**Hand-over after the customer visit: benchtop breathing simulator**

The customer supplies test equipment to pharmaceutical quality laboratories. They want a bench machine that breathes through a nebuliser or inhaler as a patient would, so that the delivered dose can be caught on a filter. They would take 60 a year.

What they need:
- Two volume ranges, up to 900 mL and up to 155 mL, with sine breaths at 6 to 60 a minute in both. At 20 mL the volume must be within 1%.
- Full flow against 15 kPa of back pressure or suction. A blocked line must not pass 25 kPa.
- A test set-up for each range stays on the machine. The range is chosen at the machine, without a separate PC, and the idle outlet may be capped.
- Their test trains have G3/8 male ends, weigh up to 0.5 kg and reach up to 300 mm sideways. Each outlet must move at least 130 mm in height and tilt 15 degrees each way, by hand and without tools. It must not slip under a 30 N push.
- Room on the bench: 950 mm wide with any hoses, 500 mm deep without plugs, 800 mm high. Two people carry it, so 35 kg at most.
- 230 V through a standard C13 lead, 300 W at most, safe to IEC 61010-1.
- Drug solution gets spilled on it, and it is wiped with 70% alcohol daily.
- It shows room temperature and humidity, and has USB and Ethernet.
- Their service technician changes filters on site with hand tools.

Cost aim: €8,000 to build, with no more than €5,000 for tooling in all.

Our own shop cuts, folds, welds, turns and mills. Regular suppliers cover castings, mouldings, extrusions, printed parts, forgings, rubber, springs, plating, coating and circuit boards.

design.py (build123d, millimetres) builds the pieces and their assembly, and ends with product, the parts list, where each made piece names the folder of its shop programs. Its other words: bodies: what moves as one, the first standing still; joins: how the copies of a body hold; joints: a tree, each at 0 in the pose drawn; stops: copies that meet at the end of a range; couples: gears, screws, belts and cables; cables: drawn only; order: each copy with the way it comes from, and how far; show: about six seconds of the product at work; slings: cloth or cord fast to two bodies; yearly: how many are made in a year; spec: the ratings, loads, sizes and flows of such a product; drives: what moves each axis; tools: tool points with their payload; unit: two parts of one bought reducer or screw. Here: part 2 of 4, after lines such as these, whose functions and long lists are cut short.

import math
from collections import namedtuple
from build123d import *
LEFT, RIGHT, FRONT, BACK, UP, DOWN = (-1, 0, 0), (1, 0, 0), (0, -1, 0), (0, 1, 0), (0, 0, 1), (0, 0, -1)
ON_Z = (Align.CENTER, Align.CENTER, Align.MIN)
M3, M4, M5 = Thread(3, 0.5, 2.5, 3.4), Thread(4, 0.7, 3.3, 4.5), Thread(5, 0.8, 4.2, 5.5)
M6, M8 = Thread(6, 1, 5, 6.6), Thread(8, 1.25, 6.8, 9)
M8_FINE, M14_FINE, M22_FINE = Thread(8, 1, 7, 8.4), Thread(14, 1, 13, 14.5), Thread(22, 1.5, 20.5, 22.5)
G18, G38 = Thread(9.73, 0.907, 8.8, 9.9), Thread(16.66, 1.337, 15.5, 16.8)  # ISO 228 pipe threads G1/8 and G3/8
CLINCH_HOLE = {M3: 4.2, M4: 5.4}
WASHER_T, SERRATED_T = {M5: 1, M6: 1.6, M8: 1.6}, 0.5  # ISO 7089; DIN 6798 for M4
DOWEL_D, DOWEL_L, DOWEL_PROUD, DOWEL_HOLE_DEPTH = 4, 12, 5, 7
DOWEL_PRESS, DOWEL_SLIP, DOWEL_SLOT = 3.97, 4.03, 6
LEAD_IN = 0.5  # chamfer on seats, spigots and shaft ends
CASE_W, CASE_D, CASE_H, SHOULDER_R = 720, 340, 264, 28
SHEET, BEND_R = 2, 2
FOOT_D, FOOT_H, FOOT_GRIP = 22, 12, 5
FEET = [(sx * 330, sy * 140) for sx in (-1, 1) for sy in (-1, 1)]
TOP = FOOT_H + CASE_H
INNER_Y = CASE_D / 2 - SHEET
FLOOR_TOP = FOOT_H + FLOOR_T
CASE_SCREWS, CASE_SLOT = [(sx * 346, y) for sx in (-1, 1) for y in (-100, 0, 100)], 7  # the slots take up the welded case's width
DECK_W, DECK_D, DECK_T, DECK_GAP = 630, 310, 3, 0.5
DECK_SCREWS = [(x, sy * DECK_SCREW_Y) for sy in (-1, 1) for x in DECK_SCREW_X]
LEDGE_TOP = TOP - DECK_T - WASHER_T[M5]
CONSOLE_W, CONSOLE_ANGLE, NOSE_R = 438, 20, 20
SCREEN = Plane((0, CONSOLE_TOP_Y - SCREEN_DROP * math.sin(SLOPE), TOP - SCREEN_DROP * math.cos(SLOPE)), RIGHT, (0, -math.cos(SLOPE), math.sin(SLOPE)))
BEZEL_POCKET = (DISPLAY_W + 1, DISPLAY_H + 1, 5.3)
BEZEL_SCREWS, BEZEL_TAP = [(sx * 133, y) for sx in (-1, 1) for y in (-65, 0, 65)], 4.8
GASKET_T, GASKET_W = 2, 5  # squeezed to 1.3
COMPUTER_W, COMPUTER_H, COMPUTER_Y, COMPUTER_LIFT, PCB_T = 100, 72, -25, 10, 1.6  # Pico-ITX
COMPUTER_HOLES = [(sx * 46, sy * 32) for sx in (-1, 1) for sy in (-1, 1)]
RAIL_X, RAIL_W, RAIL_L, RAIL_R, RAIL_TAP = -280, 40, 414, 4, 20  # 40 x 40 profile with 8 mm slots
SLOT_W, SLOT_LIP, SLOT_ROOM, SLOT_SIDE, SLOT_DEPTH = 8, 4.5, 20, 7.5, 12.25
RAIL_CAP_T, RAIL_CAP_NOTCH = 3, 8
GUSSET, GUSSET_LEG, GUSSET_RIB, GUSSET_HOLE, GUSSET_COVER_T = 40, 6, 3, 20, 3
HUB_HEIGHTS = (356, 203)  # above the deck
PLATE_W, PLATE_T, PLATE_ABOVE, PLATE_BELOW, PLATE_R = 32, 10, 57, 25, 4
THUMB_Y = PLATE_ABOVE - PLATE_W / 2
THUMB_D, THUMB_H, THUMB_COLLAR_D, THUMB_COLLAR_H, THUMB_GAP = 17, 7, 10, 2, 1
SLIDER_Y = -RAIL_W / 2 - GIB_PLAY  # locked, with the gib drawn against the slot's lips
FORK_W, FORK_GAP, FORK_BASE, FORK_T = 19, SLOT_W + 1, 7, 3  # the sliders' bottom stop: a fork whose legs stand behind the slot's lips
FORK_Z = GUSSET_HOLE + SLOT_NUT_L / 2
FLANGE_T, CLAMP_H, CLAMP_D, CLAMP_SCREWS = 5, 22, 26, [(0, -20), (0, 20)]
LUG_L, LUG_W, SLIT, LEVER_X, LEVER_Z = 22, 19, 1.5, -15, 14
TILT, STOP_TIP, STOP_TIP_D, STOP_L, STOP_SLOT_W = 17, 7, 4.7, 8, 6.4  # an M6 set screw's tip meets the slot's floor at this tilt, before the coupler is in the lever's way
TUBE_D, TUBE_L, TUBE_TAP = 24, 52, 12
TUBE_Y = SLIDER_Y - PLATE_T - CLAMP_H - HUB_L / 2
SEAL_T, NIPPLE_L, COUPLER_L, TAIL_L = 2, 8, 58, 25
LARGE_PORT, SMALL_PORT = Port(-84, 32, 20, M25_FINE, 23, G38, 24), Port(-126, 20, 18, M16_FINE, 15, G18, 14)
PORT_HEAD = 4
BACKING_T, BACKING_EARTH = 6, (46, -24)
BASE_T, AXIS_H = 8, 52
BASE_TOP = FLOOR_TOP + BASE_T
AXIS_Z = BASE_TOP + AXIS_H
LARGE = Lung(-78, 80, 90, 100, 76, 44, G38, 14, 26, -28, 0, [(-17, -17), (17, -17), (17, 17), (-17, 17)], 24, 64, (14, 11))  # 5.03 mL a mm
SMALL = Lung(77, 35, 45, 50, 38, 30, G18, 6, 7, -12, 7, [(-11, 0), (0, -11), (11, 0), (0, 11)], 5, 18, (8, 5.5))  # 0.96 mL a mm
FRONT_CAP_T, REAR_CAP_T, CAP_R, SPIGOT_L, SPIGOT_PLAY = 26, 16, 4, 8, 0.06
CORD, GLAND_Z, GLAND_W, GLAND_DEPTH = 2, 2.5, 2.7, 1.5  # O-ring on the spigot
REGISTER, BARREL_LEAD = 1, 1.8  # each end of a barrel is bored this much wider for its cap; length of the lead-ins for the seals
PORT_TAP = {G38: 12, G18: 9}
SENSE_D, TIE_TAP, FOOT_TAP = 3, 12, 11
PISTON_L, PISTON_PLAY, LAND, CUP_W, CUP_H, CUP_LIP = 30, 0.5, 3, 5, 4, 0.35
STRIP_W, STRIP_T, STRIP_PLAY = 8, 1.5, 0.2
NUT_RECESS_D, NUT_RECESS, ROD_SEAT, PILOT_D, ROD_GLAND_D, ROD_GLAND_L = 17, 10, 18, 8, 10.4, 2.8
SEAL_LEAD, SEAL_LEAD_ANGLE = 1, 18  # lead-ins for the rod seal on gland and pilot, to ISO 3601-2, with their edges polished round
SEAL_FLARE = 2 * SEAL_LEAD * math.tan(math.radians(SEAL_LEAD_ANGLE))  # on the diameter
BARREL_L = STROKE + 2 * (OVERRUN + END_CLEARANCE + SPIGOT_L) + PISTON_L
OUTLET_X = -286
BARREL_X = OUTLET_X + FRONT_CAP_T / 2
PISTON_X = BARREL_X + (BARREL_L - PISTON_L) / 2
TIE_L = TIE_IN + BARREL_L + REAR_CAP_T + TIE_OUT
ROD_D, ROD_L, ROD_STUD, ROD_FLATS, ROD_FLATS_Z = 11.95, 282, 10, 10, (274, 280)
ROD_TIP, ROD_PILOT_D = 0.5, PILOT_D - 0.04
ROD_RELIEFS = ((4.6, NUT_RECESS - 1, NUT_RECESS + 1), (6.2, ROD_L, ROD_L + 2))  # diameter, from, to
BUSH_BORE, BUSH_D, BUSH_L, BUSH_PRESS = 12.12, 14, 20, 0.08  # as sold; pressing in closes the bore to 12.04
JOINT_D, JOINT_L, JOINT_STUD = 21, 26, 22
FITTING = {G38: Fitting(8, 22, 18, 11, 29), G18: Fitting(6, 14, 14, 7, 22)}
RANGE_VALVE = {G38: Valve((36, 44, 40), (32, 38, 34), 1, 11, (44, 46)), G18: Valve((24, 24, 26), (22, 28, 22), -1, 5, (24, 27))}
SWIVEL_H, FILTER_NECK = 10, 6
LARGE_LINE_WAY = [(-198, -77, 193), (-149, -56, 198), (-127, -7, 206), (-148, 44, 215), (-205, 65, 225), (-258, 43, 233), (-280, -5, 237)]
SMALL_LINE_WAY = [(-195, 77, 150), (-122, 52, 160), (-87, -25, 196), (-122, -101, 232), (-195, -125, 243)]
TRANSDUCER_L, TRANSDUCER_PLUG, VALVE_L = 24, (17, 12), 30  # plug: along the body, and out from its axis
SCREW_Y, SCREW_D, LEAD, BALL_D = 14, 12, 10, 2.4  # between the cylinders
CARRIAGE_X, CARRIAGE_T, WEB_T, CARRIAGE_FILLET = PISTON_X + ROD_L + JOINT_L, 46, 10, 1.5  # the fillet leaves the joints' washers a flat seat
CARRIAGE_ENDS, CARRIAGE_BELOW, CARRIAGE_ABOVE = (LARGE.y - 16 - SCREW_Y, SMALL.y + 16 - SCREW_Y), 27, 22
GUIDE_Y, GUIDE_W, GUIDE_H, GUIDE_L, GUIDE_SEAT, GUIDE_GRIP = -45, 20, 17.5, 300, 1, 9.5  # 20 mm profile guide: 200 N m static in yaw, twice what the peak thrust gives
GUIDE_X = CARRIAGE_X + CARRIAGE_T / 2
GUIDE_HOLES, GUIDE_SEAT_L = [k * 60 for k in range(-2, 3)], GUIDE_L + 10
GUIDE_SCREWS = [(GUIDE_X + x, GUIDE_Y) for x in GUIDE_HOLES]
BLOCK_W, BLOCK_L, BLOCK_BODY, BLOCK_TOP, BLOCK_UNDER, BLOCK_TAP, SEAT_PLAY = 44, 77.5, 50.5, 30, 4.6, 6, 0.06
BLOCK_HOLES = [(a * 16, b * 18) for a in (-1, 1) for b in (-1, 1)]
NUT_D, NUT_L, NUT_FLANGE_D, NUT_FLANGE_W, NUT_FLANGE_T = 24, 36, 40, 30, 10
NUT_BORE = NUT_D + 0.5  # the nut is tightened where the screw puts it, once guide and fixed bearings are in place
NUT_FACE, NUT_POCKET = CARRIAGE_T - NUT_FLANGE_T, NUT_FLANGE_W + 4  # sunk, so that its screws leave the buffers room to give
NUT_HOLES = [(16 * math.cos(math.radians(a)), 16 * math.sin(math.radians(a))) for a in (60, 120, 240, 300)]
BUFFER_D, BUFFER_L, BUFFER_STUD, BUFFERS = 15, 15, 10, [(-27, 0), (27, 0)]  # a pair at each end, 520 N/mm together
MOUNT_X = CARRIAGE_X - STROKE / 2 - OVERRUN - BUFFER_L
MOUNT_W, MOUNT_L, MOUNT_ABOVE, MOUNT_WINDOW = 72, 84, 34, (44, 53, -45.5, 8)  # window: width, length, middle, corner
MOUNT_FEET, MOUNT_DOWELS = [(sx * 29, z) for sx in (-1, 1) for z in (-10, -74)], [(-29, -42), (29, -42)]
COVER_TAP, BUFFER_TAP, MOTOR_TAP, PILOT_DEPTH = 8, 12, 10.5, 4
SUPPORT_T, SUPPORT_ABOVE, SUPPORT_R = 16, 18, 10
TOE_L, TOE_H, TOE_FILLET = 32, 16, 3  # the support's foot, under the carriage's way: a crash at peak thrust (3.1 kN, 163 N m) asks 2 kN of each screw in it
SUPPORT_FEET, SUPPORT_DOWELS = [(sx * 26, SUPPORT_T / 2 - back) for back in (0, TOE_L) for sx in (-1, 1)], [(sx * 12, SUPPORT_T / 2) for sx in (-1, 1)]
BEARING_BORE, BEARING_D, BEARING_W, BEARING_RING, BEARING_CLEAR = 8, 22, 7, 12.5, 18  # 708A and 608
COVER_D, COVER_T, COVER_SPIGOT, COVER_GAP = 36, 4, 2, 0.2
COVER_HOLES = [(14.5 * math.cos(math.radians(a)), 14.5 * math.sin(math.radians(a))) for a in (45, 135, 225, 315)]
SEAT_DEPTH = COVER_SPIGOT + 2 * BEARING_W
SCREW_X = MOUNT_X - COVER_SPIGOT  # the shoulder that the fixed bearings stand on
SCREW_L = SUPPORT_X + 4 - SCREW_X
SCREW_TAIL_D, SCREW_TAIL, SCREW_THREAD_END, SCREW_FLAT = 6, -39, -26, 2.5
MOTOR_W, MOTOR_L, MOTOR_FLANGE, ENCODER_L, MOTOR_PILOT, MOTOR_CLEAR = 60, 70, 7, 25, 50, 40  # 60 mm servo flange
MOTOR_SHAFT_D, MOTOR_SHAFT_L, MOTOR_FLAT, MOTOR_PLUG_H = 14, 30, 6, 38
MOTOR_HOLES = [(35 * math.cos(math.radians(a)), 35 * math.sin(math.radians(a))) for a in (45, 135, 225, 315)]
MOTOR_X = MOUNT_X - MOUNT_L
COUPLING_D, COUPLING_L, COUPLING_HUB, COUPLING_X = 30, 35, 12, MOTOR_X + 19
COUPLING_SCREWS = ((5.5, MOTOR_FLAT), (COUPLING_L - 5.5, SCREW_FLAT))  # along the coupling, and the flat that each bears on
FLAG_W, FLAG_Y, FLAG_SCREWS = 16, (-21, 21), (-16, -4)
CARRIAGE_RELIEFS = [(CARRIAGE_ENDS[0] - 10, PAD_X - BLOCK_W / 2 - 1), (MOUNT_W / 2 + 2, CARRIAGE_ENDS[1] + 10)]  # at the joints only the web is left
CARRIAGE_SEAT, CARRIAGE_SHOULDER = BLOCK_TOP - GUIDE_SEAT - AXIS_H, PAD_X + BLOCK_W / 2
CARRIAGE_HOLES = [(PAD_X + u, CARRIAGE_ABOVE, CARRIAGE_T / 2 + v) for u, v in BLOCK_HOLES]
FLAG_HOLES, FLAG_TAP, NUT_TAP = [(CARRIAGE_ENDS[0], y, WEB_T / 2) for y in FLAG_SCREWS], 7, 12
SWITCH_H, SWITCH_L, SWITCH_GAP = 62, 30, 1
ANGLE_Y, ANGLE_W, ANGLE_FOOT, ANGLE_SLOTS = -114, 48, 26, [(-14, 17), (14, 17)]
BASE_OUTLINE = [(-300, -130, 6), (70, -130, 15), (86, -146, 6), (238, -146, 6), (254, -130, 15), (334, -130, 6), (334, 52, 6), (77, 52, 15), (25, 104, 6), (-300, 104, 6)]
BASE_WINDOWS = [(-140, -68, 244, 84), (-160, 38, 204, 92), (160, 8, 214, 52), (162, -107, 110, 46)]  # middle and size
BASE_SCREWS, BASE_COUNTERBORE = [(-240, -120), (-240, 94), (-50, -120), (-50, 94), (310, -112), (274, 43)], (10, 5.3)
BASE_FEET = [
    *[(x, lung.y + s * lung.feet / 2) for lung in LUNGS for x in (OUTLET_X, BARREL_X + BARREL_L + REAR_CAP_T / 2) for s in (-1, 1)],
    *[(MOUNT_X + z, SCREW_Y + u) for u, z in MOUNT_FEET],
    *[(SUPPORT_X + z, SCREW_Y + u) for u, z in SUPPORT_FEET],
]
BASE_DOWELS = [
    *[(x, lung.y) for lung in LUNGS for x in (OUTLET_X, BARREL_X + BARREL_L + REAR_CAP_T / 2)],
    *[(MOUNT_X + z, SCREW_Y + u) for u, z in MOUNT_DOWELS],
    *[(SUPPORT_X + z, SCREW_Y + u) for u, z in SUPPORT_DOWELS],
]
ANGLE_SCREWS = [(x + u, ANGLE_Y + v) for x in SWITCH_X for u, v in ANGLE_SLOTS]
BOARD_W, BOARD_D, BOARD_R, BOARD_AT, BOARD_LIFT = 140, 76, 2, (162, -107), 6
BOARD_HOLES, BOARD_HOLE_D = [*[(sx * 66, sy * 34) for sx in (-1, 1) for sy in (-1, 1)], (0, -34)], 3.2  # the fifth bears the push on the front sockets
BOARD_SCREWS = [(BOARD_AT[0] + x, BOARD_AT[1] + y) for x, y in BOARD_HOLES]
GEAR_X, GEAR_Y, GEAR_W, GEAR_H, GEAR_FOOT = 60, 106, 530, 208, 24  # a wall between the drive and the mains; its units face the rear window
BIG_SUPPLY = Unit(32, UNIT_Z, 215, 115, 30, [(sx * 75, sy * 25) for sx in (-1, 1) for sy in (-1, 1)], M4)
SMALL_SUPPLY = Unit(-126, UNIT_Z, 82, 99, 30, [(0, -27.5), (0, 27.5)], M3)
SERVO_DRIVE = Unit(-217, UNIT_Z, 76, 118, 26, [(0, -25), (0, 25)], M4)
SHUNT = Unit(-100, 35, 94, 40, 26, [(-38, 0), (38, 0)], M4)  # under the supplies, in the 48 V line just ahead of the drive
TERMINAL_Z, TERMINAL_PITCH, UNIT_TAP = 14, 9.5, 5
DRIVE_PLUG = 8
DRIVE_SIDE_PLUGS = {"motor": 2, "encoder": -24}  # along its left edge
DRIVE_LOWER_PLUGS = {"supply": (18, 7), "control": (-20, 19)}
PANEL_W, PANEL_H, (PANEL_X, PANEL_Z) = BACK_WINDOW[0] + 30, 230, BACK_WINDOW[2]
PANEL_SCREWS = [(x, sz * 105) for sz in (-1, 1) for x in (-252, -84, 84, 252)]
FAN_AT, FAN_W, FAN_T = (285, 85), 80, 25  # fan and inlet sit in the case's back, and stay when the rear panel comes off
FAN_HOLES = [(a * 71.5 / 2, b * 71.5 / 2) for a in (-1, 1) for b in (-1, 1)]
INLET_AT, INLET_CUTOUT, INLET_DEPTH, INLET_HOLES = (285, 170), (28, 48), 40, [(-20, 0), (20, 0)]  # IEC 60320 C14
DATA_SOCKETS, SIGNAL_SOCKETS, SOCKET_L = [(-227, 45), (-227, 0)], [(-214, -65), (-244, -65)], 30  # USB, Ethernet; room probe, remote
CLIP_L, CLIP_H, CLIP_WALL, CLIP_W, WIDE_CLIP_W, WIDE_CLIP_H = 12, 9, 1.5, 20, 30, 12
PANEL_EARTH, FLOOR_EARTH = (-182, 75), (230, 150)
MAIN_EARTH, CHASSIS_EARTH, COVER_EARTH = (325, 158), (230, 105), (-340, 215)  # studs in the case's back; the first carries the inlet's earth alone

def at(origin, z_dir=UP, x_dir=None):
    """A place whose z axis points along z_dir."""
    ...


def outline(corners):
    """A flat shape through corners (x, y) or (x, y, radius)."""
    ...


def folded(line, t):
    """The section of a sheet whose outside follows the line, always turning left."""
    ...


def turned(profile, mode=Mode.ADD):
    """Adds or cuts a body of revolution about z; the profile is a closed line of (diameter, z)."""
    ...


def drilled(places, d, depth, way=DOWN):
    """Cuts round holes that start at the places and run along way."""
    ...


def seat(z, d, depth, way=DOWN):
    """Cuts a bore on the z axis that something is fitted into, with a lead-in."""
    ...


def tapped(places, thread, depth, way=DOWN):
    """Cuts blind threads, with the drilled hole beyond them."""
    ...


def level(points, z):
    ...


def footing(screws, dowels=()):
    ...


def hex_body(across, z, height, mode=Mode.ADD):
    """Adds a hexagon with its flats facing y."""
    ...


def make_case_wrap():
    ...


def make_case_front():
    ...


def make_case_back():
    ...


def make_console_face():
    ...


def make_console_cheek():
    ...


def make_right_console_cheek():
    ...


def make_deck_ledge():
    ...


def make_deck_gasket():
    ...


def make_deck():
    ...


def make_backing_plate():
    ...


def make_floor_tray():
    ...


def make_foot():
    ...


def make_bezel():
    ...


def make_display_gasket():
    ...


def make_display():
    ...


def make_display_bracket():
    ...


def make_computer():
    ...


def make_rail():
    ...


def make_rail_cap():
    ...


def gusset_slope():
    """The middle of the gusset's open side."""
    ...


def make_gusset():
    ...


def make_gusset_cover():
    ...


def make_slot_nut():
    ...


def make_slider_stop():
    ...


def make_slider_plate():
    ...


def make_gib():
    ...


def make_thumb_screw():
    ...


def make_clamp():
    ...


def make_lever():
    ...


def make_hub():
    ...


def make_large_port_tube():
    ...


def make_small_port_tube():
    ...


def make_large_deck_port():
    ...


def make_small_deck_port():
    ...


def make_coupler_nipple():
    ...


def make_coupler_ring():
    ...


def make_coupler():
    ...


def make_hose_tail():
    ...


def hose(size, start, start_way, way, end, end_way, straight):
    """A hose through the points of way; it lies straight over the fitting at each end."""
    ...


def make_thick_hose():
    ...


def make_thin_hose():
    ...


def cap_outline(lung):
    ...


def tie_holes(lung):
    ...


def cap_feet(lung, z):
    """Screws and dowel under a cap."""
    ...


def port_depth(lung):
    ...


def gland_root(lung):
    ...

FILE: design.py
def front_cap(lung):
    d, root = lung.bore + REGISTER - SPIGOT_PLAY, gland_root(lung)
    port, tap, valve = [(0, lung.cap / 2, -FRONT_CAP_T / 2)], [(0, lung.tap_y, -FRONT_CAP_T)], [(0, lung.valve_y, -FRONT_CAP_T)]
    with BuildPart() as cap:
        with BuildSketch():
            add(cap_outline(lung))
        extrude(amount=-FRONT_CAP_T)
        turned([(0, 0), (d, 0), (d, GLAND_Z), (root, GLAND_Z), (root, GLAND_Z + GLAND_W), (d, GLAND_Z + GLAND_W), (d, SPIGOT_L - LEAD_IN), (d - 2 * LEAD_IN, SPIGOT_L), (0, SPIGOT_L)])
        tapped(level(tie_holes(lung), 0), M5, TIE_TAP)
        drilled([(0, lung.passage_y, SPIGOT_L)], lung.passage, SPIGOT_L + FRONT_CAP_T / 2)
        drilled(port, lung.port.d, PORT_TAP[lung.port], FRONT)
        drilled(port, lung.port.drill, port_depth(lung), FRONT)
        tapped(tap, G18, PORT_TAP[G18], UP)
        drilled(tap, SENSE_D, FRONT_CAP_T + SPIGOT_L, UP)
        tapped(valve, lung.port, PORT_TAP[lung.port], UP)
        drilled(valve, lung.passage, FRONT_CAP_T + SPIGOT_L, UP)
        footing(*cap_feet(lung, -FRONT_CAP_T / 2))
    return cap.part


def dowel_slot():
    """Lines a rear cap up sideways, and leaves its place along the stroke to the barrel's length."""
    x, z = DOWEL_SLIP / 2, REAR_CAP_T / 2
    return Plane.XZ.offset(AXIS_H) * outline([(a * x, z + b * DOWEL_SLOT / 2, x) for a, b in ((-1, -1), (1, -1), (1, 1), (-1, 1))])


def rear_cap(lung):
    d = lung.bore + REGISTER - SPIGOT_PLAY
    with BuildPart() as cap:
        with BuildSketch():
            add(cap_outline(lung))
        extrude(amount=REAR_CAP_T)
        turned([(0, 0), (d, 0), (d, LEAD_IN - SPIGOT_L), (d - 2 * LEAD_IN, -SPIGOT_L), (0, -SPIGOT_L)])
        drilled(level(tie_holes(lung), REAR_CAP_T), M5.clear, REAR_CAP_T)
        drilled(level(lung.vents, REAR_CAP_T), lung.vent_d, REAR_CAP_T + SPIGOT_L)
        seat(REAR_CAP_T, BUSH_D, REAR_CAP_T + SPIGOT_L)
        footing(cap_feet(lung, REAR_CAP_T / 2)[0])
        extrude(dowel_slot(), DOWEL_HOLE_DEPTH, dir=BACK, mode=Mode.SUBTRACT)
    return cap.part


def barrel_mouth(lung):
    """Lead-in, register and second lead-in, from the front end inward."""
    d, depth = lung.bore + REGISTER, SPIGOT_L + LEAD_IN
    return [(d + REGISTER, 0), (d, BARREL_LEAD), (d, depth), (lung.bore, depth + BARREL_LEAD)]


def barrel(lung):
    mouth = barrel_mouth(lung)
    with BuildPart() as tube:
        turned([(lung.outside, 0), (lung.outside, BARREL_L), *[(d, BARREL_L - z) for d, z in mouth], *mouth[::-1]])
    return tube.part


def piston_grooves(lung):
    """Root diameter, start and end of the grooves for U-cup, guide strip and U-cup."""
    cup, strip = lung.bore - 2 * CUP_H, lung.bore - STRIP_PLAY - 2 * STRIP_T
    return [(cup, LAND, LAND + CUP_W), (strip, (PISTON_L - STRIP_W) / 2, (PISTON_L + STRIP_W) / 2), (cup, PISTON_L - LAND - CUP_W, PISTON_L - LAND)]


def rod_gland():
    """Lead-in and seat of the rod seal, from the rod's shoulder inward. The piston nut is tightened to 3 N m, which the land round the lead-in bears."""
    return [(ROD_GLAND_D + SEAL_FLARE, ROD_SEAT), (ROD_GLAND_D, ROD_SEAT - SEAL_LEAD), (ROD_GLAND_D, ROD_SEAT - ROD_GLAND_L)]


def piston(lung):
    d = lung.bore - PISTON_PLAY
    grooves = [point for root, start, end in piston_grooves(lung) for point in ((d, start), (root, start), (root, end), (d, end))]
    with BuildPart() as body:
        turned([(0, 0), (d - 2 * LEAD_IN, 0), (d, LEAD_IN), *grooves, (d, PISTON_L - LEAD_IN), (d - 2 * LEAD_IN, PISTON_L), (0, PISTON_L)])
        drilled([(0, 0, 0)], NUT_RECESS_D, NUT_RECESS, UP)
        drilled([(0, 0, PISTON_L)], lung.cup, PISTON_L - ROD_SEAT)
        turned([(0, ROD_SEAT), *rod_gland(), (0, ROD_SEAT - ROD_GLAND_L)], Mode.SUBTRACT)
        drilled([(0, 0, PISTON_L)], PILOT_D, PISTON_L)
    return body.part


def make_large_front_cap():
    return front_cap(LARGE)


def make_small_front_cap():
    return front_cap(SMALL)


def make_large_rear_cap():
    return rear_cap(LARGE)


def make_small_rear_cap():
    return rear_cap(SMALL)


def make_large_barrel():
    return barrel(LARGE)


def make_small_barrel():
    return barrel(SMALL)


def make_large_piston():
    return piston(LARGE)


def make_small_piston():
    return piston(SMALL)


def make_piston_rod():
    (d1, a1, b1), (d2, a2, b2) = ROD_RELIEFS
    end = ROD_L + ROD_STUD
    with BuildPart() as rod:
        turned([(0, ROD_TIP), (M6.d - 1.4, ROD_TIP), (M6.d, ROD_TIP + 0.7), (M6.d, a1), (d1, a1), (d1, b1), (ROD_PILOT_D - SEAL_FLARE, b1), (ROD_PILOT_D, b1 + SEAL_LEAD), (ROD_PILOT_D, ROD_SEAT),
                (ROD_D, ROD_SEAT), (ROD_D, ROD_L - LEAD_IN), (ROD_D - 2 * LEAD_IN, a2), (d2, a2), (d2, b2), (M8.d, b2), (M8.d, end - 0.8), (M8.d - 1.6, end), (0, end)])
        with Locations(*[(s * (ROD_FLATS + ROD_D) / 2, 0, ROD_FLATS_Z[0]) for s in (-1, 1)]):
            Box(ROD_D, ROD_D, ROD_FLATS_Z[1] - ROD_FLATS_Z[0], align=ON_Z, mode=Mode.SUBTRACT)
    return rod.part


def make_tie_rod():
    with BuildPart() as rod:
        Cylinder(M5.d / 2, TIE_L, align=ON_Z)
        chamfer(rod.edges().filter_by(GeomType.CIRCLE), LEAD_IN)
    return rod.part


def make_u_cup(lung):
    """The lips open toward z = 0 and are drawn free, standing into the bore and the groove. They run on a film of fluorinated grease."""
    d, root, w = lung.bore, lung.bore - 2 * CUP_H, CUP_W - 0.5
    with BuildPart() as cup:
        turned([(root - 2 * CUP_LIP, 0), (root + 1.8, 0), (root + CUP_H, 2.5), (d - 1.8, 0), (d + 2 * CUP_LIP, 0), (d - 0.6, w), (root + 0.2, w)])
    return cup.part


def make_guide_strip(lung):
    """Wrapped into its groove; drawn without its scarf cut"""
    d = lung.bore - STRIP_PLAY
    return make_ring(d, d - 2 * STRIP_T, STRIP_W - 0.2)


def make_rod_bush():
    with BuildPart() as bush:
        turned([(BUSH_BORE, 1 - BUSH_L), (BUSH_D - 0.6, 1 - BUSH_L), (BUSH_D + BUSH_PRESS, 2 - BUSH_L), (BUSH_D + BUSH_PRESS, 0), (16.5, 0), (16.5, 1), (BUSH_BORE, 1)])
    return bush.part


def make_floating_joint():
    with BuildPart() as joint:
        hex_body(13, 0, 7)
        turned([(0, 7), (12, 7), (12, 10), (JOINT_D - 2, 10), (JOINT_D, 11), (JOINT_D, JOINT_L - 1), (JOINT_D - 2, JOINT_L), (M8.d, JOINT_L), (M8.d, JOINT_L + JOINT_STUD), (0, JOINT_L + JOINT_STUD)])
        drilled([(0, 0, 0)], M8.d, ROD_STUD + 2, UP)
    return joint.part


def make_fitting(lung):
    """A swivel elbow; its mouth faces +x."""
    size, (outside, bore) = FITTING[lung.port], lung.line
    d, mouth = size.hexagon - 1, (size.length, 0, size.rise)
    with BuildPart() as fitting:
        hex_body(size.hexagon, 0, 6)
        turned([(0, -size.stud), (lung.port.d, -size.stud), (lung.port.d, 6), (d - 3, 6), (d - 3, size.rise), (0, size.rise)])
        with Locations(at(mouth, LEFT)):
            Cylinder(d / 2 - 0.5, 1.5, align=ON_Z)  # release ring
            Cylinder(outside / 2 + 1, 3, align=ON_Z)
            with Locations((0, 0, 3)):
                Cylinder(d / 2, size.length + d / 2 - 3, align=ON_Z)
        drilled([mouth], outside - 0.04, size.length - size.socket, LEFT)
        drilled([mouth], bore, size.length + bore / 2 + 0.5, LEFT)
        drilled([(0, 0, size.rise)], bore - 0.5, size.rise + size.stud)
    return fitting.part


def make_swivel_nipple(lung):
    size, d = FITTING[lung.port], lung.port.d
    with BuildPart() as nipple:
        hex_body(size.hexagon, 0, SWIVEL_H)
        with Locations((0, 0, -size.stud)):
            Cylinder(d / 2, SWIVEL_H + 2 * size.stud, align=ON_Z)
        drilled([(0, 0, -size.stud)], RANGE_VALVE[lung.port].seat, SWIVEL_H + 2 * size.stud, UP)
    return nipple.part


def valve_ports(lung):
    """Mouth and inward way of the ports for the cylinder, the air line and the vent filter."""
    width, _, height = RANGE_VALVE[lung.port].body
    return [((0, 0, 0), UP), ((0, 0, height), DOWN), ((width / 2, 0, height / 2), LEFT)]


def coil_middle(lung):
    valve = RANGE_VALVE[lung.port]
    return 0, valve.side * (valve.body[1] + valve.coil[1]) / 2, valve.body[2] / 2


def make_range_valve(lung):
    """Drawn switched on, open to the air line and shut to the vent, without its poppet"""
    valve = RANGE_VALVE[lung.port]
    with BuildPart() as body:
        Box(*valve.body, align=ON_Z)
        with Locations(coil_middle(lung)):
            Box(*valve.coil)
        fillet(body.edges().filter_by(Axis.Y), 2)
        for mouth, way in valve_ports(lung):
            drilled([mouth], lung.port.d, FITTING[lung.port].stud + 1, way)
        drilled([(0, 0, 0)], valve.seat, valve.body[2], UP)
    return body.part


def make_vent_filter(lung):
    """A pleated element in a slotted cap; drawn without its pleats"""
    size, valve = FITTING[lung.port], RANGE_VALVE[lung.port]
    d, length = valve.filter
    with BuildPart() as cap:
        hex_body(size.hexagon, 0, FILTER_NECK)
        turned([(0, -size.stud), (lung.port.d, -size.stud), (lung.port.d, FILTER_NECK), (d, FILTER_NECK), (d, FILTER_NECK + length - 2), (d - 4, FILTER_NECK + length), (0, FILTER_NECK + length)])
        with Locations((0, 0, FILTER_NECK + length / 2)), PolarLocations(d / 2, 8):
            Box(3, d / 5, length - 8, mode=Mode.SUBTRACT)
        drilled([(0, 0, -size.stud)], valve.seat, size.stud + length, UP)
    return cap.part


def valve_place(lung):
    return Pos(OUTLET_X, lung.y, AXIS_Z + lung.cap / 2 + SWIVEL_H)


def filter_place(lung):
    return valve_place(lung) * at(valve_ports(lung)[2][0], RIGHT)


def fitting_places(lung, port, way):
    """On a range valve, and under its deck port with the mouth turned to way."""
    return [valve_place(lung) * Pos(valve_ports(lung)[1][0]), at((RAIL_X, port.y, TOP - port.length), DOWN, way)]


def air_line(lung, port, way, points):
    size = FITTING[lung.port]
    start, end = ((place * Pos(size.socket, 0, size.rise)).position for place in fitting_places(lung, port, way))
    return hose(lung.line, start, RIGHT, points, end, way, size.length)


def make_large_air_line():
    return air_line(LARGE, LARGE_PORT, BACK, LARGE_LINE_WAY)


def make_small_air_line():
    return air_line(SMALL, SMALL_PORT, RIGHT, SMALL_LINE_WAY)


def make_transducer():
    with BuildPart() as transducer:
        hex_body(17, 0, 6)
        turned([(0, -7), (G18.d, -7), (G18.d, 6), (16, 6), (16, TRANSDUCER_L - 1), (14, TRANSDUCER_L), (0, TRANSDUCER_L)])
        with Locations(at((0, 0, TRANSDUCER_PLUG[0]), BACK)):
            Cylinder(3, TRANSDUCER_PLUG[1], align=ON_Z)  # swivel plug
        drilled([(0, 0, -7)], SENSE_D, 9, UP)
    return transducer.part


def make_relief_valve(lung):
    """Drawn shut and without its two poppets"""
    size = FITTING[lung.port]
    d = size.hexagon - 1
    with BuildPart() as valve:
        hex_body(size.hexagon, 0, 6)
        turned([(0, -size.stud), (lung.port.d, -size.stud), (lung.port.d, 6), (d, 6), (d, VALVE_L - 1), (d - 2, VALVE_L), (0, VALVE_L)])
        drilled([(0, 0, -size.stud)], lung.line[1], size.stud + 4, UP)
        drilled([(d, 0, VALVE_L / 2)], lung.line[1] - 1, 2 * d, LEFT)  # vents
    return valve.part


# ---------------------------------------------------------------- drive
def base_window(x, y, width, depth):
    return outline([(x + a * width / 2, y + b * depth / 2, 12) for a, b in ((-1, -1), (1, -1), (1, 1), (-1, 1))])


def make_base_plate():
    with BuildPart() as plate:
        with BuildSketch():
            add(outline(BASE_OUTLINE))
            for window in BASE_WINDOWS:
                add(base_window(*window), mode=Mode.SUBTRACT)
        extrude(amount=BASE_T)
        with BuildSketch(Plane.XY.offset(BASE_T)), Locations((GUIDE_X, GUIDE_Y)):
            RectangleRounded(GUIDE_SEAT_L, GUIDE_W + SEAT_PLAY, 5)
        extrude(amount=-GUIDE_SEAT, mode=Mode.SUBTRACT)
        drilled(level(BASE_FEET, 0), *BASE_COUNTERBORE, UP)
        drilled(level(BASE_FEET, BASE_T), M5.clear, BASE_T)
        drilled(level(BASE_DOWELS, BASE_T), DOWEL_PRESS, BASE_T)
        drilled(level(BASE_SCREWS + GUIDE_SCREWS, BASE_T), M5.d, BASE_T)
        drilled(level(ANGLE_SCREWS, BASE_T), M4.d, BASE_T)
        drilled(level(BOARD_SCREWS, BASE_T), M3.d, BASE_T)
    return plate.part


def carriage_outline():
    """Seen along the stroke, with an open slot for each floating joint."""
    (near, far), r = CARRIAGE_ENDS, M8.clear / 2
    slots = [(lung.y - SCREW_Y + u, v, *radius) for lung in (SMALL, LARGE) for u, v, *radius in ((r, CARRIAGE_ABOVE, 2), (r, -r, r), (-r, -r, r), (-r, CARRIAGE_ABOVE, 2))]
    return outline([(near, -CARRIAGE_BELOW), (far, -CARRIAGE_BELOW, 3), (far, CARRIAGE_ABOVE, 3), *slots, (near, CARRIAGE_ABOVE)])


def make_carriage():
    with BuildPart() as carriage:
        with BuildSketch():
            add(carriage_outline())
        extrude(amount=CARRIAGE_T)
        with BuildSketch(Plane.XZ):
            for start, end in CARRIAGE_RELIEFS:
                with Locations(((start + end) / 2, WEB_T + CARRIAGE_T / 2)):
                    RectangleRounded(end - start, CARRIAGE_T, CARRIAGE_FILLET)
        extrude(amount=AXIS_H, both=True, mode=Mode.SUBTRACT)
        with BuildSketch():  # the guide block's seat, with a lead-in on its shoulder
            x, y = CARRIAGE_SHOULDER, -CARRIAGE_BELOW
            Polygon((CARRIAGE_ENDS[0], y), (x + LEAD_IN, y), (x, y + LEAD_IN), (x, CARRIAGE_SEAT), (CARRIAGE_ENDS[0], CARRIAGE_SEAT), align=None)
        extrude(amount=CARRIAGE_T, mode=Mode.SUBTRACT)
        with Locations((0, 0, NUT_FACE)):
            Box(NUT_POCKET, 2 * AXIS_H, CARRIAGE_T, align=ON_Z, mode=Mode.SUBTRACT)
        seat(NUT_FACE, NUT_BORE, NUT_FACE)
        tapped(level(NUT_HOLES, NUT_FACE), M4, NUT_TAP)
        drilled(CARRIAGE_HOLES, M5.clear, AXIS_H, FRONT)
        tapped(FLAG_HOLES, M3, FLAG_TAP, RIGHT)
    return carriage.part


def mount_outline():
    x = MOUNT_W / 2
    return outline([(-x, -AXIS_H), (x, -AXIS_H), (x, MOUNT_ABOVE), (-x, MOUNT_ABOVE)])


def make_motor_bracket():
    width, length, middle, corner = MOUNT_WINDOW
    with BuildPart() as bracket:
        with BuildSketch():
            add(mount_outline())
        extrude(amount=-MOUNT_L)
        with BuildSketch(Plane.XZ), Locations((0, middle)):
            RectangleRounded(width, length, corner)
        extrude(amount=AXIS_H, both=True, mode=Mode.SUBTRACT)
        seat(0, BEARING_D, SEAT_DEPTH)
        drilled([(0, 0, 0)], BEARING_CLEAR, -middle)
        tapped(level(COVER_HOLES, 0), M3, COVER_TAP)
        tapped(level(BUFFERS, 0), M4, BUFFER_TAP)
        seat(-MOUNT_L, MOTOR_PILOT, PILOT_DEPTH, UP)
        drilled([(0, 0, -MOUNT_L)], MOTOR_CLEAR, MOUNT_L + middle, UP)
        tapped(level(MOTOR_HOLES, -MOUNT_L), M5, MOTOR_TAP, UP)
        footing(MOUNT_FEET, MOUNT_DOWELS)
    return bracket.part


def support_outline():
    x = MOUNT_W / 2
    return outline([(-x, -AXIS_H), (x, -AXIS_H), (x, SUPPORT_ABOVE, SUPPORT_R), (-x, SUPPORT_ABOVE, SUPPORT_R)])


def make_end_support():
    with BuildPart() as support:
        with BuildSketch():
            add(support_outline())
        extrude(amount=SUPPORT_T)
        with Locations((0, -AXIS_H, 0)):
            Box(MOUNT_W, TOE_H, TOE_L, align=(Align.CENTER, Align.MIN, Align.MAX))
        fillet(support.edges().filter_by(Axis.X).sort_by_distance((0, TOE_H - AXIS_H, 0))[0], TOE_FILLET)
        seat(0, BEARING_D, SUPPORT_T, UP)
        drilled(level(BUFFERS, SUPPORT_T), M4.d, SUPPORT_T)
        footing(SUPPORT_FEET, SUPPORT_DOWELS)
    return support.part


def cover_profile():
    d = BEARING_D - 0.1
    return [(d - 0.6, -COVER_SPIGOT), (d, 0.3 - COVER_SPIGOT), (d, COVER_GAP), (COVER_D, COVER_GAP), (COVER_D, COVER_T - 0.5), (COVER_D - 1, COVER_T)]


def make_bearing_cover():
    with BuildPart() as cover:
        turned([(BEARING_CLEAR, -COVER_SPIGOT), *cover_profile(), (BEARING_CLEAR, COVER_T)])
        drilled(level(COVER_HOLES, COVER_T), M3.clear, COVER_T - COVER_GAP)
    return cover.part


def make_flag():
    with BuildPart() as flag:
        with BuildSketch(), Locations((0, sum(FLAG_Y) / 2)):
            RectangleRounded(FLAG_W, FLAG_Y[1] - FLAG_Y[0], 1.5)
        extrude(amount=SHEET)
        drilled([(0, y, SHEET) for y in FLAG_SCREWS], M3.clear, SHEET)
    return flag.part


def make_switch_bracket():
    with BuildPart() as bracket:
        with BuildSketch(Plane.YZ):
            add(folded([(0, SWITCH_H + 10), (0, 0, BEND_R + SHEET), (ANGLE_FOOT, 0)], SHEET))
        extrude(amount=ANGLE_W / 2, both=True)
        with BuildSketch(Plane.XZ):
            add(outline([(-ANGLE_W / 2, 0), (ANGLE_W / 2, 0), (ANGLE_W / 2, 16, 3), (10, SWITCH_H + 10, 6), (-10, SWITCH_H + 10, 6), (-ANGLE_W / 2, 16, 3)]))
        extrude(amount=-ANGLE_FOOT, mode=Mode.INTERSECT)
        with BuildSketch(), Locations(*ANGLE_SLOTS):
            SlotOverall(10, M4.clear)
        extrude(amount=SHEET, mode=Mode.SUBTRACT)
        drilled([(0, 0, SWITCH_H)], M8_FINE.clear, SHEET, BACK)
    return bracket.part


def make_limit_switch():
    with BuildPart() as switch:
        Cylinder(M8_FINE.d / 2, SWITCH_L, align=ON_Z)
        chamfer(switch.edges().filter_by(GeomType.CIRCLE), 0.5)
    return switch.part


def guide_section(play):
    """A 20 mm rail with a raceway groove in each flank."""
    x = GUIDE_W / 2 + play
    flank = [(x, 0), (x, 6 + play), (x - 2.5, 8.5 + play), (x - 2.5, 11 - play), (x, 13.5 - play), (x, GUIDE_H - 1), (x - 1, GUIDE_H + play)]
    return outline(flank + [(-u, v) for u, v in flank[::-1]])


def make_guide_rail():
    with BuildPart() as rail:
        with BuildSketch():
            add(guide_section(0))
        extrude(amount=GUIDE_L / 2, both=True)
        drilled([(0, GUIDE_H, z) for z in GUIDE_HOLES], 6, GUIDE_H, FRONT)
        drilled([(0, GUIDE_H, z) for z in GUIDE_HOLES], 9.5, GUIDE_H - GUIDE_GRIP, FRONT)
    return rail.part


def make_guide_block():
    with BuildPart() as block:
        with Locations((0, BLOCK_TOP)):
            Box(BLOCK_W, BLOCK_TOP - BLOCK_UNDER, BLOCK_BODY, align=(Align.CENTER, Align.MAX, Align.CENTER))
        with Locations((0, BLOCK_TOP - 0.5)):  # end caps
            Box(BLOCK_W - 1, BLOCK_TOP - BLOCK_UNDER - 0.7, BLOCK_L, align=(Align.CENTER, Align.MAX, Align.CENTER))
        with BuildSketch():
            add(guide_section(0.03))
        extrude(amount=BLOCK_L, both=True, mode=Mode.SUBTRACT)
        drilled([(u, BLOCK_TOP, v) for u, v in BLOCK_HOLES], M5.d, BLOCK_TAP, FRONT)
    return block.part


def make_ball_screw():
    clip = SCREW_L + BEARING_W
    with BuildPart() as raceway:  # one turn
        with BuildLine() as helix:
            Helix(LEAD, LEAD, SCREW_D / 2)
        with BuildSketch(Plane(helix.line @ 0, z_dir=helix.line % 0)):
            Circle(BALL_D / 2)
        sweep(path=helix.line, is_frenet=True)
    with BuildPart() as screw:
        turned([(0, SCREW_TAIL), (SCREW_TAIL_D, SCREW_TAIL), (SCREW_TAIL_D, SCREW_THREAD_END), (BEARING_BORE, SCREW_THREAD_END), (BEARING_BORE, 0), (SCREW_D, 0), (SCREW_D, SCREW_L),
                (BEARING_BORE, SCREW_L), (BEARING_BORE, clip), (6, clip), (6, clip + 0.75), (BEARING_BORE, clip + 0.75), (BEARING_BORE, clip + 3), (0, clip + 3)])
        with Locations((0, SCREW_FLAT, SCREW_TAIL)):
            Box(SCREW_TAIL_D, 2, 10, align=(Align.CENTER, Align.MIN, Align.MIN), mode=Mode.SUBTRACT)
        with Locations(*[(0, 0, (k + 0.5) * LEAD) for k in range(int(SCREW_L / LEAD) - 1)]):
            add(raceway.part, mode=Mode.SUBTRACT)
    return screw.part


def make_ball_nut():
    with BuildPart() as nut:
        with BuildSketch():
            Circle(NUT_FLANGE_D / 2)
            Rectangle(NUT_FLANGE_W, NUT_FLANGE_D, mode=Mode.INTERSECT)
        extrude(amount=NUT_FLANGE_T)
        turned([(0, 0), (NUT_D - 0.03, 0), (NUT_D - 0.03, LEAD_IN - NUT_L), (NUT_D - 1, -NUT_L), (0, -NUT_L)])
        drilled([(0, 0, NUT_FLANGE_T)], SCREW_D + 0.1, NUT_FLANGE_T + NUT_L)
        drilled(level(NUT_HOLES, NUT_FLANGE_T), M4.clear, NUT_FLANGE_T)
    return nut.part


def make_locknut():
    with BuildPart() as nut:
        Cylinder(6, 4, align=ON_Z)
        hex_body(13, 4, 6)
        drilled([(0, 0, 10)], M8_FINE.d, 10)
    return nut.part

def make_coupling():
    a, b = COUPLING_HUB, COUPLING_L - COUPLING_HUB
    with BuildPart() as coupling:
        turned([(MOTOR_SHAFT_D, 0), (COUPLING_D, 0), (COUPLING_D, a), (COUPLING_D - 2, a), (COUPLING_D - 2, b), (COUPLING_D, b), (COUPLING_D, COUPLING_L),
                (SCREW_TAIL_D, COUPLING_L), (SCREW_TAIL_D, b), (0, b), (0, a), (MOTOR_SHAFT_D, a)])
        drilled([(0, 0, z) for z, _ in COUPLING_SCREWS], M4.d, COUPLING_D / 2, BACK)
    return coupling.part


def motor_outline():
    """The body's square, cut back at the corners for the flange screws."""
    a, b = MOTOR_W / 2, 19
    return outline([(x * c - y * s, x * s + y * c, r) for c, s in ((1, 0), (0, 1), (-1, 0), (0, -1)) for x, y, r in ((a, b, 2), (b, b, 5), (b, a, 2))])


def make_servo_stator():
    with BuildPart() as stator:
        with BuildSketch():
            RectangleRounded(MOTOR_W, MOTOR_W, 4)
        extrude(amount=-MOTOR_FLANGE)
        with BuildSketch():
            add(motor_outline())
        extrude(amount=-MOTOR_L)
        Cylinder((MOTOR_PILOT - 0.03) / 2, PILOT_DEPTH - 1, align=ON_Z)
        with Locations((-10, MOTOR_W / 2, 10 - MOTOR_L)):
            Box(14, 15, 20, align=(Align.CENTER, Align.MIN, Align.CENTER))  # power plug
        drilled([(0, 0, -12)], 31, MOTOR_L - 24)
        drilled([(0, 0, PILOT_DEPTH)], MOTOR_SHAFT_D + 0.06, MOTOR_L + PILOT_DEPTH)
        drilled(level(MOTOR_HOLES, 0), M5.clear, MOTOR_FLANGE)
    return stator.part


def make_servo_rotor():
    with BuildPart() as rotor:
        turned([(0, -MOTOR_L - 8), (MOTOR_SHAFT_D, -MOTOR_L - 8), (MOTOR_SHAFT_D, 12.1 - MOTOR_L), (30, 12.1 - MOTOR_L), (30, -12.1), (MOTOR_SHAFT_D, -12.1), (MOTOR_SHAFT_D, MOTOR_SHAFT_L), (0, MOTOR_SHAFT_L)])
        with Locations((0, MOTOR_FLAT, 10)):
            Box(MOTOR_SHAFT_D, 2, MOTOR_SHAFT_L, align=(Align.CENTER, Align.MIN, Align.MIN), mode=Mode.SUBTRACT)
    return rotor.part


def make_servo_encoder():
    with BuildPart() as encoder:
        with BuildSketch():
            add(motor_outline())
        extrude(amount=-ENCODER_L)
        chamfer(encoder.edges().group_by(Axis.Z)[0], 1)
        with Locations((10, MOTOR_W / 2, 10 - ENCODER_L)):
            Box(14, 15, 16, align=(Align.CENTER, Align.MIN, Align.CENTER))  # signal plug
        drilled([(0, 0, 0)], MOTOR_SHAFT_D + 1, 10)
    return encoder.part


def make_buffer():
    with BuildPart() as buffer:
        turned([(0, -BUFFER_STUD), (M4.d, -BUFFER_STUD), (M4.d, 0), (BUFFER_D, 0), (BUFFER_D, BUFFER_L - 1), (BUFFER_D - 2, BUFFER_L), (0, BUFFER_L)])
    return buffer.part


# ---------------------------------------------------------------- electrics
def make_motion_board():
    with BuildPart() as board:
        with BuildSketch():
            RectangleRounded(BOARD_W, BOARD_D, BOARD_R)
        extrude(amount=PCB_T)
        drilled(level(BOARD_HOLES, PCB_T), BOARD_HOLE_D, PCB_T)
    return board.part


def supply(unit, terminals, count):
    """A perforated case with a row of screw terminals in a step; terminals is the middle of that edge, x pointing outward. Drawn without its clip-on terminal cover"""
    with BuildPart() as case:
        Box(unit.w, unit.h, unit.t, align=ON_Z)
        with Locations((0, 0, unit.t)), GridLocations(10, 0, unit.w // 10 - 4, 1):
            Box(3, unit.h - 44, 2, mode=Mode.SUBTRACT)
        with Locations(terminals * Pos(Z=TERMINAL_Z + 4)):
            Box(30, TERMINAL_PITCH * count + 3, unit.t, align=ON_Z, mode=Mode.SUBTRACT)
            with Locations((-7, 0)), GridLocations(0, TERMINAL_PITCH, 1, count):
                Cylinder(3, 2.5, align=ON_Z)
        drilled(level(unit.holes, 0), unit.thread.d, UNIT_TAP, UP)
    return case.part


def make_big_supply():
    return supply(BIG_SUPPLY, Pos(X=BIG_SUPPLY.w / 2), 9)


def make_small_supply():
    return supply(SMALL_SUPPLY, Pos(Y=-SMALL_SUPPLY.h / 2) * Rot(Z=-90), 5)


def make_servo_drive():
    unit = SERVO_DRIVE
    with BuildPart() as drive:
        Box(unit.w, unit.h, unit.t, align=ON_Z)
        with Locations((0, 35, unit.t)), GridLocations(8, 0, 8, 1):
            Box(3, 30, 2, mode=Mode.SUBTRACT)
        with Locations(*[(-unit.w / 2, y, unit.t / 2) for y in DRIVE_SIDE_PLUGS.values()]):
            Box(2 * DRIVE_PLUG, 22, 12)
        with Locations(*[(x, unit.h / 2, z) for x, z in DRIVE_LOWER_PLUGS.values()]):
            Box(22, 2 * DRIVE_PLUG, 10)
        drilled(level(unit.holes, 0), unit.thread.d, UNIT_TAP, UP)
    return drive.part


def make_shunt_regulator():
    """The supply plugs in at +x, the drive at -x."""
    unit = SHUNT
    with BuildPart() as shunt:
        Box(unit.w, unit.h, unit.t, align=ON_Z)
        with Locations((0, 0, unit.t)), GridLocations(8, 0, 10, 1):
            Box(4, unit.h, 12, mode=Mode.SUBTRACT)  # fins over the resistor
        with Locations((0, 0, DRIVE_LOWER_PLUGS["supply"][1])):
            Box(unit.w + 2 * DRIVE_PLUG, 16, 10)
        drilled(level(unit.holes, 0), unit.thread.d, UNIT_TAP, UP)
    return shunt.part


def make_fan():
    with BuildPart() as fan:
        with BuildSketch():
            RectangleRounded(FAN_W, FAN_W, 4)
            Circle(FAN_W / 2 - 2, mode=Mode.SUBTRACT)
            Circle(16)
        extrude(amount=FAN_T)
        with PolarLocations(0, 4, start_angle=45):
            Box(FAN_W / 2, 3, 2, align=(Align.MIN, Align.CENTER, Align.MIN))  # struts
        with Locations((0, 0, FAN_T / 2 + 1)), PolarLocations(25, 7):
            Box(21, 22, 1.2, rotation=(45, 0, 0))  # blades
        drilled(level(FAN_HOLES, FAN_T), M4.clear, FAN_T)
    return fan.part


def make_mains_inlet():
    with BuildPart() as inlet:
        with BuildSketch():
            RectangleRounded(*INLET_CUTOUT, 2)
        extrude(amount=-INLET_DEPTH)
        with BuildSketch():
            RectangleRounded(50, 56, 5)
        extrude(amount=3)
        with BuildSketch(Plane.XY.offset(3)):  # the mouth for a C13 plug
            Polygon((-12, -21), (12, -21), (12, -9), (7, -4), (-7, -4), (-12, -9), align=None)
        extrude(amount=-17, mode=Mode.SUBTRACT)
        with Locations((-7, -14, -14), (7, -14, -14), (0, -10, -14)):
            Box(2, 4, 13, align=ON_Z)
        with Locations((0, 3, 3)):
            Box(24, 8, 2)  # fuse drawer
        with Locations((0, 16, 3)):
            Box(19, 12, 5, rotation=(0, 8, 0))  # rocker
        drilled(level(INLET_HOLES, 3), M3.clear, 3)
    return inlet.part


def panel_socket(thread, mouth):
    with BuildPart() as socket:
        turned([(0, -SOCKET_L), (thread.d - 4, -SOCKET_L), (thread.d - 4, -14), (thread.d, -14), (thread.d, 0), (thread.d + 5, 0), (thread.d + 4, 3), (0, 3)])
        with Locations((0, 0, 3)):
            Box(*mouth, 20, mode=Mode.SUBTRACT)
    return socket.part


def make_usb_socket():
    return panel_socket(M22_FINE, (12.5, 5.1))  # USB type A


def make_ethernet_socket():
    return panel_socket(M22_FINE, (11.9, 8.5))  # RJ45


def make_remote_socket():
    return panel_socket(M14_FINE, (7.9, 6.9))  # RJ10


def make_room_probe():
    d = M14_FINE.d
    with BuildPart() as probe:
        turned([(0, -SOCKET_L), (d - 4, -SOCKET_L), (d - 4, -14), (d, -14), (d, 0), (d + 5, 0), (d + 4, 3), (12, 3), (12, 18), (10, 20), (0, 20)])
        with Locations((0, 0, 11)), PolarLocations(6, 6):
            Box(4, 2, 10, mode=Mode.SUBTRACT)
    return probe.part


def make_cable_clip(width, height):
    with BuildPart() as clip:
        with BuildSketch(Plane.YZ), Locations((0, height / 2)):
            Rectangle(width, height)
            Rectangle(width - 2 * CLIP_WALL, height - 2 * CLIP_WALL, mode=Mode.SUBTRACT)
            with Locations((0, height / 2)):
                Rectangle(2, height, mode=Mode.SUBTRACT)
        extrude(amount=CLIP_L / 2, both=True)
    return clip.part


# ---------------------------------------------------------------- standard parts
def make_ring(outside, bore, length):
    with BuildPart() as ring:
        Cylinder(outside / 2, length, align=ON_Z)
        drilled([(0, 0, length)], bore, length)
    return ring.part


def make_o_ring(bore, cord):
    with BuildPart() as ring:
        Torus((bore + cord) / 2, cord / 2)
    return ring.part


def socket_screw(d, length, head, key, key_depth):
    """A screw with a hexagon socket; head is its profile of (diameter, z) from the shank up."""
    with BuildPart() as screw:
        turned([(0, -length), (0.78 * d, -length), (d, 0.12 * d - length), *head, (0, head[-1][1])])
        hex_body(key, head[-1][1] - key_depth, key_depth, Mode.SUBTRACT)
    return screw.part


def make_cap_screw(d, length):  # ISO 4762
    head, key = {3: (5.5, 2.5), 4: (7, 3), 5: (8.5, 4), 8: (13, 6)}[d]
    return socket_screw(d, length, [(d, 0), (head, 0), (head, 0.9 * d), (0.9 * head, d)], key, 0.55 * d)


def make_button_screw(d, length):  # ISO 7380
    head, key = {3: (5.7, 2), 4: (7.6, 2.5), 5: (9.5, 3), 6: (10.5, 4)}[d]
    return socket_screw(d, length, [(d, 0), (head, 0), (head, 0.08 * d), (0.9 * head, 0.22 * d), (1.2 * key, 0.55 * d)], key, 0.33 * d)


def make_sunk_screw(d, length):  # ISO 10642
    return socket_screw(d, length, [(d, -0.62 * d), (2.24 * d, 0)], {4: 2.5, 8: 5}[d], 0.42 * d)


def make_set_screw(d, length):  # ISO 4026
    return socket_screw(d, length, [(d, 0)], d / 2, 3)


def make_nut(d, across, height):
    with BuildPart() as nut:
        hex_body(across, 0, height)
        drilled([(0, 0, height)], d, height)
    return nut.part


def make_clinch_nut(thread):
    body, height = {M3: (6.3, 1.5), M4: (7.9, 2)}[thread]
    with BuildPart() as nut:
        turned([(thread.d, -0.9), (CLINCH_HOLE[thread], -0.9), (CLINCH_HOLE[thread], 0), (body, 0), (body, height), (thread.d, height)])
    return nut.part


def make_pin(d, length):
    with BuildPart() as pin:
        Cylinder(d / 2, length, align=ON_Z)
        chamfer(pin.edges().filter_by(GeomType.CIRCLE), 0.1 * d)
    return pin.part


def make_e_clip():  # DIN 6799 6
    with BuildPart() as clip:
        with BuildSketch():
            Circle(6)
            Circle(3, mode=Mode.SUBTRACT)
            Rectangle(6, 5.3, align=(Align.MIN, Align.CENTER), mode=Mode.SUBTRACT)
        extrude(amount=0.7)
    return clip.part


# ---------------------------------------------------------------- places
def along(x, y):
    """On the drive's level: z along the stroke, y up."""
    return at((x, y, AXIS_Z), RIGHT)


def on_gear_plate(unit):
    return at((GEAR_X + unit.x, GEAR_Y + SHEET, FLOOR_TOP + unit.z), BACK)


FLIP = Rot(X=180)
CONSOLE = SCREEN.location
COMPUTER = CONSOLE * Pos(0, COMPUTER_Y, -SHEET - COMPUTER_LIFT) * FLIP
PANEL, BACK_WALL = at((PANEL_X, CASE_D / 2 + SHEET, PANEL_Z), FRONT), at((0, CASE_D / 2, 0), FRONT)  # z = 0 is the outside
FAN, INLET = BACK_WALL * Pos(FAN_AT), BACK_WALL * Pos(INLET_AT)
SLIDERS = [at((RAIL_X, SLIDER_Y, TOP + height), FRONT) for height in HUB_HEIGHTS]
HOSE_ENDS = [at((RAIL_X - TUBE_L / 2, TUBE_Y, TOP + height), LEFT) for height in HUB_HEIGHTS]
PORTS = [Pos(RAIL_X, port.y, TOP) for port in (LARGE_PORT, SMALL_PORT)]
LARGE_SEATS, SMALL_SEATS = ([hub, port * Pos(Z=PORT_HEAD)] for hub, port in zip(HOSE_ENDS, PORTS))
GUSSETS = [Pos(RAIL_X, 0, TOP) * Rot(Z=turn) * Pos(X=RAIL_W / 2) for turn in (0, -90)]
GUIDE = at((GUIDE_X, GUIDE_Y, BASE_TOP - GUIDE_SEAT), RIGHT)
CARRIAGE, MOUNT, MOTOR = along(CARRIAGE_X, SCREW_Y), along(MOUNT_X, SCREW_Y), along(MOTOR_X, SCREW_Y)
FIXED_BEARINGS = [along(SCREW_X - k * BEARING_W, SCREW_Y) for k in (2, 1)]
REAR_CAP_X = BARREL_X + BARREL_L
EARTH_STUDS = [Pos(*FLOOR_EARTH, FOOT_H), PANEL * Pos(PANEL_EARTH), *[BACK_WALL * Pos(p) for p in (MAIN_EARTH, CHASSIS_EARTH, COVER_EARTH)]]
CAP_FACE_X = BARREL_X - FRONT_CAP_T
BACKING_Z = TOP - DECK_T - BACKING_T


def u_cup_places(lung):
    (_, _, first), _, (_, second, _) = piston_grooves(lung)
    return [along(PISTON_X + first - CUP_W + 0.5, lung.y), along(PISTON_X + second + CUP_W - 0.5, lung.y) * FLIP]


def copies(piece, places):
    return [place * piece for place in places]


if __name__ == "__main__":
    clinch_m4, screw_m4 = make_clinch_nut(M4), make_button_screw(4, 8)
    inner_ring, outer_ring = make_ring(BEARING_RING, BEARING_BORE, BEARING_W), make_ring(BEARING_D, BEARING_RING + 0.2, BEARING_W)
    assembly = Compound(children=[
        Location() * make_case_wrap(),  # Case wrap-1
        at((0, -INNER_Y, 0), FRONT) * make_case_front(),  # Case front-1
        BACK_WALL * make_case_back(),  # Case back-1
        Location() * make_console_face(),  # Console face-1
        at((-CONSOLE_W / 2, 0, 0), RIGHT) * make_console_cheek(),  # Console cheek-1
        at((CONSOLE_W / 2, 0, 0), RIGHT) * make_right_console_cheek(),  # Right console cheek-1
        Pos(Z=LEDGE_TOP - SHEET) * make_deck_ledge(),  # Deck ledge-1
        *copies(clinch_m4, [at(p, DOWN) for p in level(DECK_SCREWS, LEDGE_TOP - SHEET)]),  # Ledge nut
        *copies(clinch_m4, [at(p) for p in level(CASE_SCREWS, FLOOR_TOP + SHEET)]),  # Wrap nut
        *copies(clinch_m4, [PANEL * Pos(p) for p in level(PANEL_SCREWS, 2 * SHEET)]),  # Back nut
        Pos(Z=FOOT_H) * make_floor_tray(),  # Floor tray-1
        *copies(screw_m4, [at(p, DOWN) for p in level(CASE_SCREWS, FOOT_H)]),  # Case screw
        *copies(clinch_m4, [at(p) for p in level(FEET, FLOOR_TOP)]),  # Foot nut
        *copies(make_foot(), [at(p) for p in level(FEET, FOOT_H)]),  # Foot
        *copies(make_cap_screw(4, 10), [at(p, DOWN) for p in level(FEET, FOOT_H - FOOT_GRIP)]),  # Foot screw
        Pos(Z=LEDGE_TOP) * make_deck_gasket(),  # Deck gasket-1
        *copies(make_ring(10, 5.3, WASHER_T[M5]), [at(p) for p in level(DECK_SCREWS, LEDGE_TOP)]),  # Deck washer
        Pos(Z=TOP - DECK_T) * make_deck(),  # Deck-1
        *copies(make_sunk_screw(4, 10), [at(p) for p in level(DECK_SCREWS, TOP - 0.02)]),  # Deck screw
        CONSOLE * make_bezel(),  # Bezel-1
        CONSOLE * Pos(Z=BEZEL_POCKET[2] - GASKET_T) * make_display_gasket(),  # Display gasket-1
        CONSOLE * Pos(Z=-SHEET) * make_display(),  # Display-1
        CONSOLE * Pos(Z=-2 * SHEET) * make_display_bracket(),  # Display bracket-1
        *copies(make_cap_screw(3, 8), [CONSOLE * Pos(p) * FLIP for p in level(BEZEL_SCREWS, -2 * SHEET)]),  # Bezel screw
        *copies(make_ring(CLINCH_HOLE[M3], M3.d, COMPUTER_LIFT), [COMPUTER * Pos(p) for p in level(COMPUTER_HOLES, -COMPUTER_LIFT)]),  # Standoff
        COMPUTER * make_computer(),  # Computer-1
        *copies(make_button_screw(3, 6), [COMPUTER * Pos(p) for p in level(COMPUTER_HOLES, PCB_T)]),  # Computer screw
        Pos(RAIL_X, 0, BACKING_Z) * make_backing_plate(),  # Backing plate-1
        Pos(RAIL_X, 0, TOP) * make_rail(),  # Rail-1
        at((RAIL_X, 0, BACKING_Z), DOWN) * make_cap_screw(8, 25),  # Rail screw-1
        Pos(RAIL_X, 0, TOP + RAIL_L) * make_rail_cap(),  # Rail cap-1
        Pos(RAIL_X, 0, TOP + RAIL_L + RAIL_CAP_T - 0.04) * make_sunk_screw(8, 20),  # Rail cap screw-1
        *copies(make_gusset(), GUSSETS),  # Gusset
        *copies(make_gusset_cover(), [g * gusset_slope() for g in GUSSETS]),  # Gusset cover
        *copies(make_slot_nut(), [g * at((0, 0, GUSSET_HOLE), RIGHT) for g in GUSSETS]),  # Slot nut
        *copies(make_button_screw(6, 16), [g * p for g in GUSSETS for p in (at((GUSSET_HOLE, 0, GUSSET_LEG)), at((GUSSET_LEG, 0, GUSSET_HOLE), RIGHT))]),  # Gusset screw
        at((RAIL_X, SLOT_LIP + FORK_T + 0.1 - RAIL_W / 2, TOP + FORK_Z), FRONT) * make_slider_stop(),  # Slider stop-1
        *copies(make_slider_plate(), SLIDERS),  # Slider plate
        *copies(make_gib(), SLIDERS),  # Gib
        *copies(make_clamp(), [s * Pos(Z=PLATE_T) for s in SLIDERS]),  # Clamp
        *copies(make_cap_screw(5, 25), [s * Pos(p) for s in SLIDERS for p in level(CLAMP_SCREWS, PLATE_T + FLANGE_T)]),  # Clamp screw
        *copies(make_set_screw(6, STOP_L), [s * at((STOP_TIP + STOP_L, 0, PLATE_T + LEVER_Z), RIGHT) for s in SLIDERS]),  # Stop screw
        *copies(make_thumb_screw(), [s * Pos(0, THUMB_Y, PLATE_T + THUMB_GAP) for s in SLIDERS]),  # Thumb screw
        *copies(make_lever(), [s * at((LEVER_X, LUG_W / 2, PLATE_T + LEVER_Z), BACK) for s in SLIDERS]),  # Lever
        *copies(make_hub(), [s * Pos(Z=PLATE_T + CLAMP_H) for s in SLIDERS]),  # Hub
        HOSE_ENDS[0] * Pos(Z=-TUBE_L / 2) * make_large_port_tube(),  # Large port tube-1
        HOSE_ENDS[1] * Pos(Z=-TUBE_L / 2) * make_small_port_tube(),  # Small port tube-1
        PORTS[0] * make_large_deck_port(),  # Large deck port-1
        PORTS[1] * make_small_deck_port(),  # Small deck port-1
        *copies(make_ring(LARGE_PORT.washer, G38.clear, SEAL_T), LARGE_SEATS),  # Large sealing washer
        *copies(make_ring(SMALL_PORT.washer, G18.clear, SEAL_T), SMALL_SEATS),  # Small sealing washer
        *copies(make_coupler_nipple(), [s * Pos(Z=SEAL_T) for s in LARGE_SEATS]),  # Coupler nipple
        *copies(make_coupler(), [s * Pos(Z=SEAL_T) for s in LARGE_SEATS]),  # Coupler
        *copies(make_coupler_ring(), [s * Pos(Z=SEAL_T) for s in LARGE_SEATS]),  # Coupler ring
        *copies(make_hose_tail(), [s * Pos(Z=SEAL_T) for s in SMALL_SEATS]),  # Hose tail
        Location() * make_thick_hose(),  # Thick hose-1
        Location() * make_thin_hose(),  # Thin hose-1
        at((RAIL_X, LARGE_PORT.y, BACKING_Z), DOWN) * make_nut(25, 30, 6),  # Large port nut-1
        at((RAIL_X, SMALL_PORT.y, BACKING_Z), DOWN) * make_nut(16, 24, 8),  # Small port nut-1
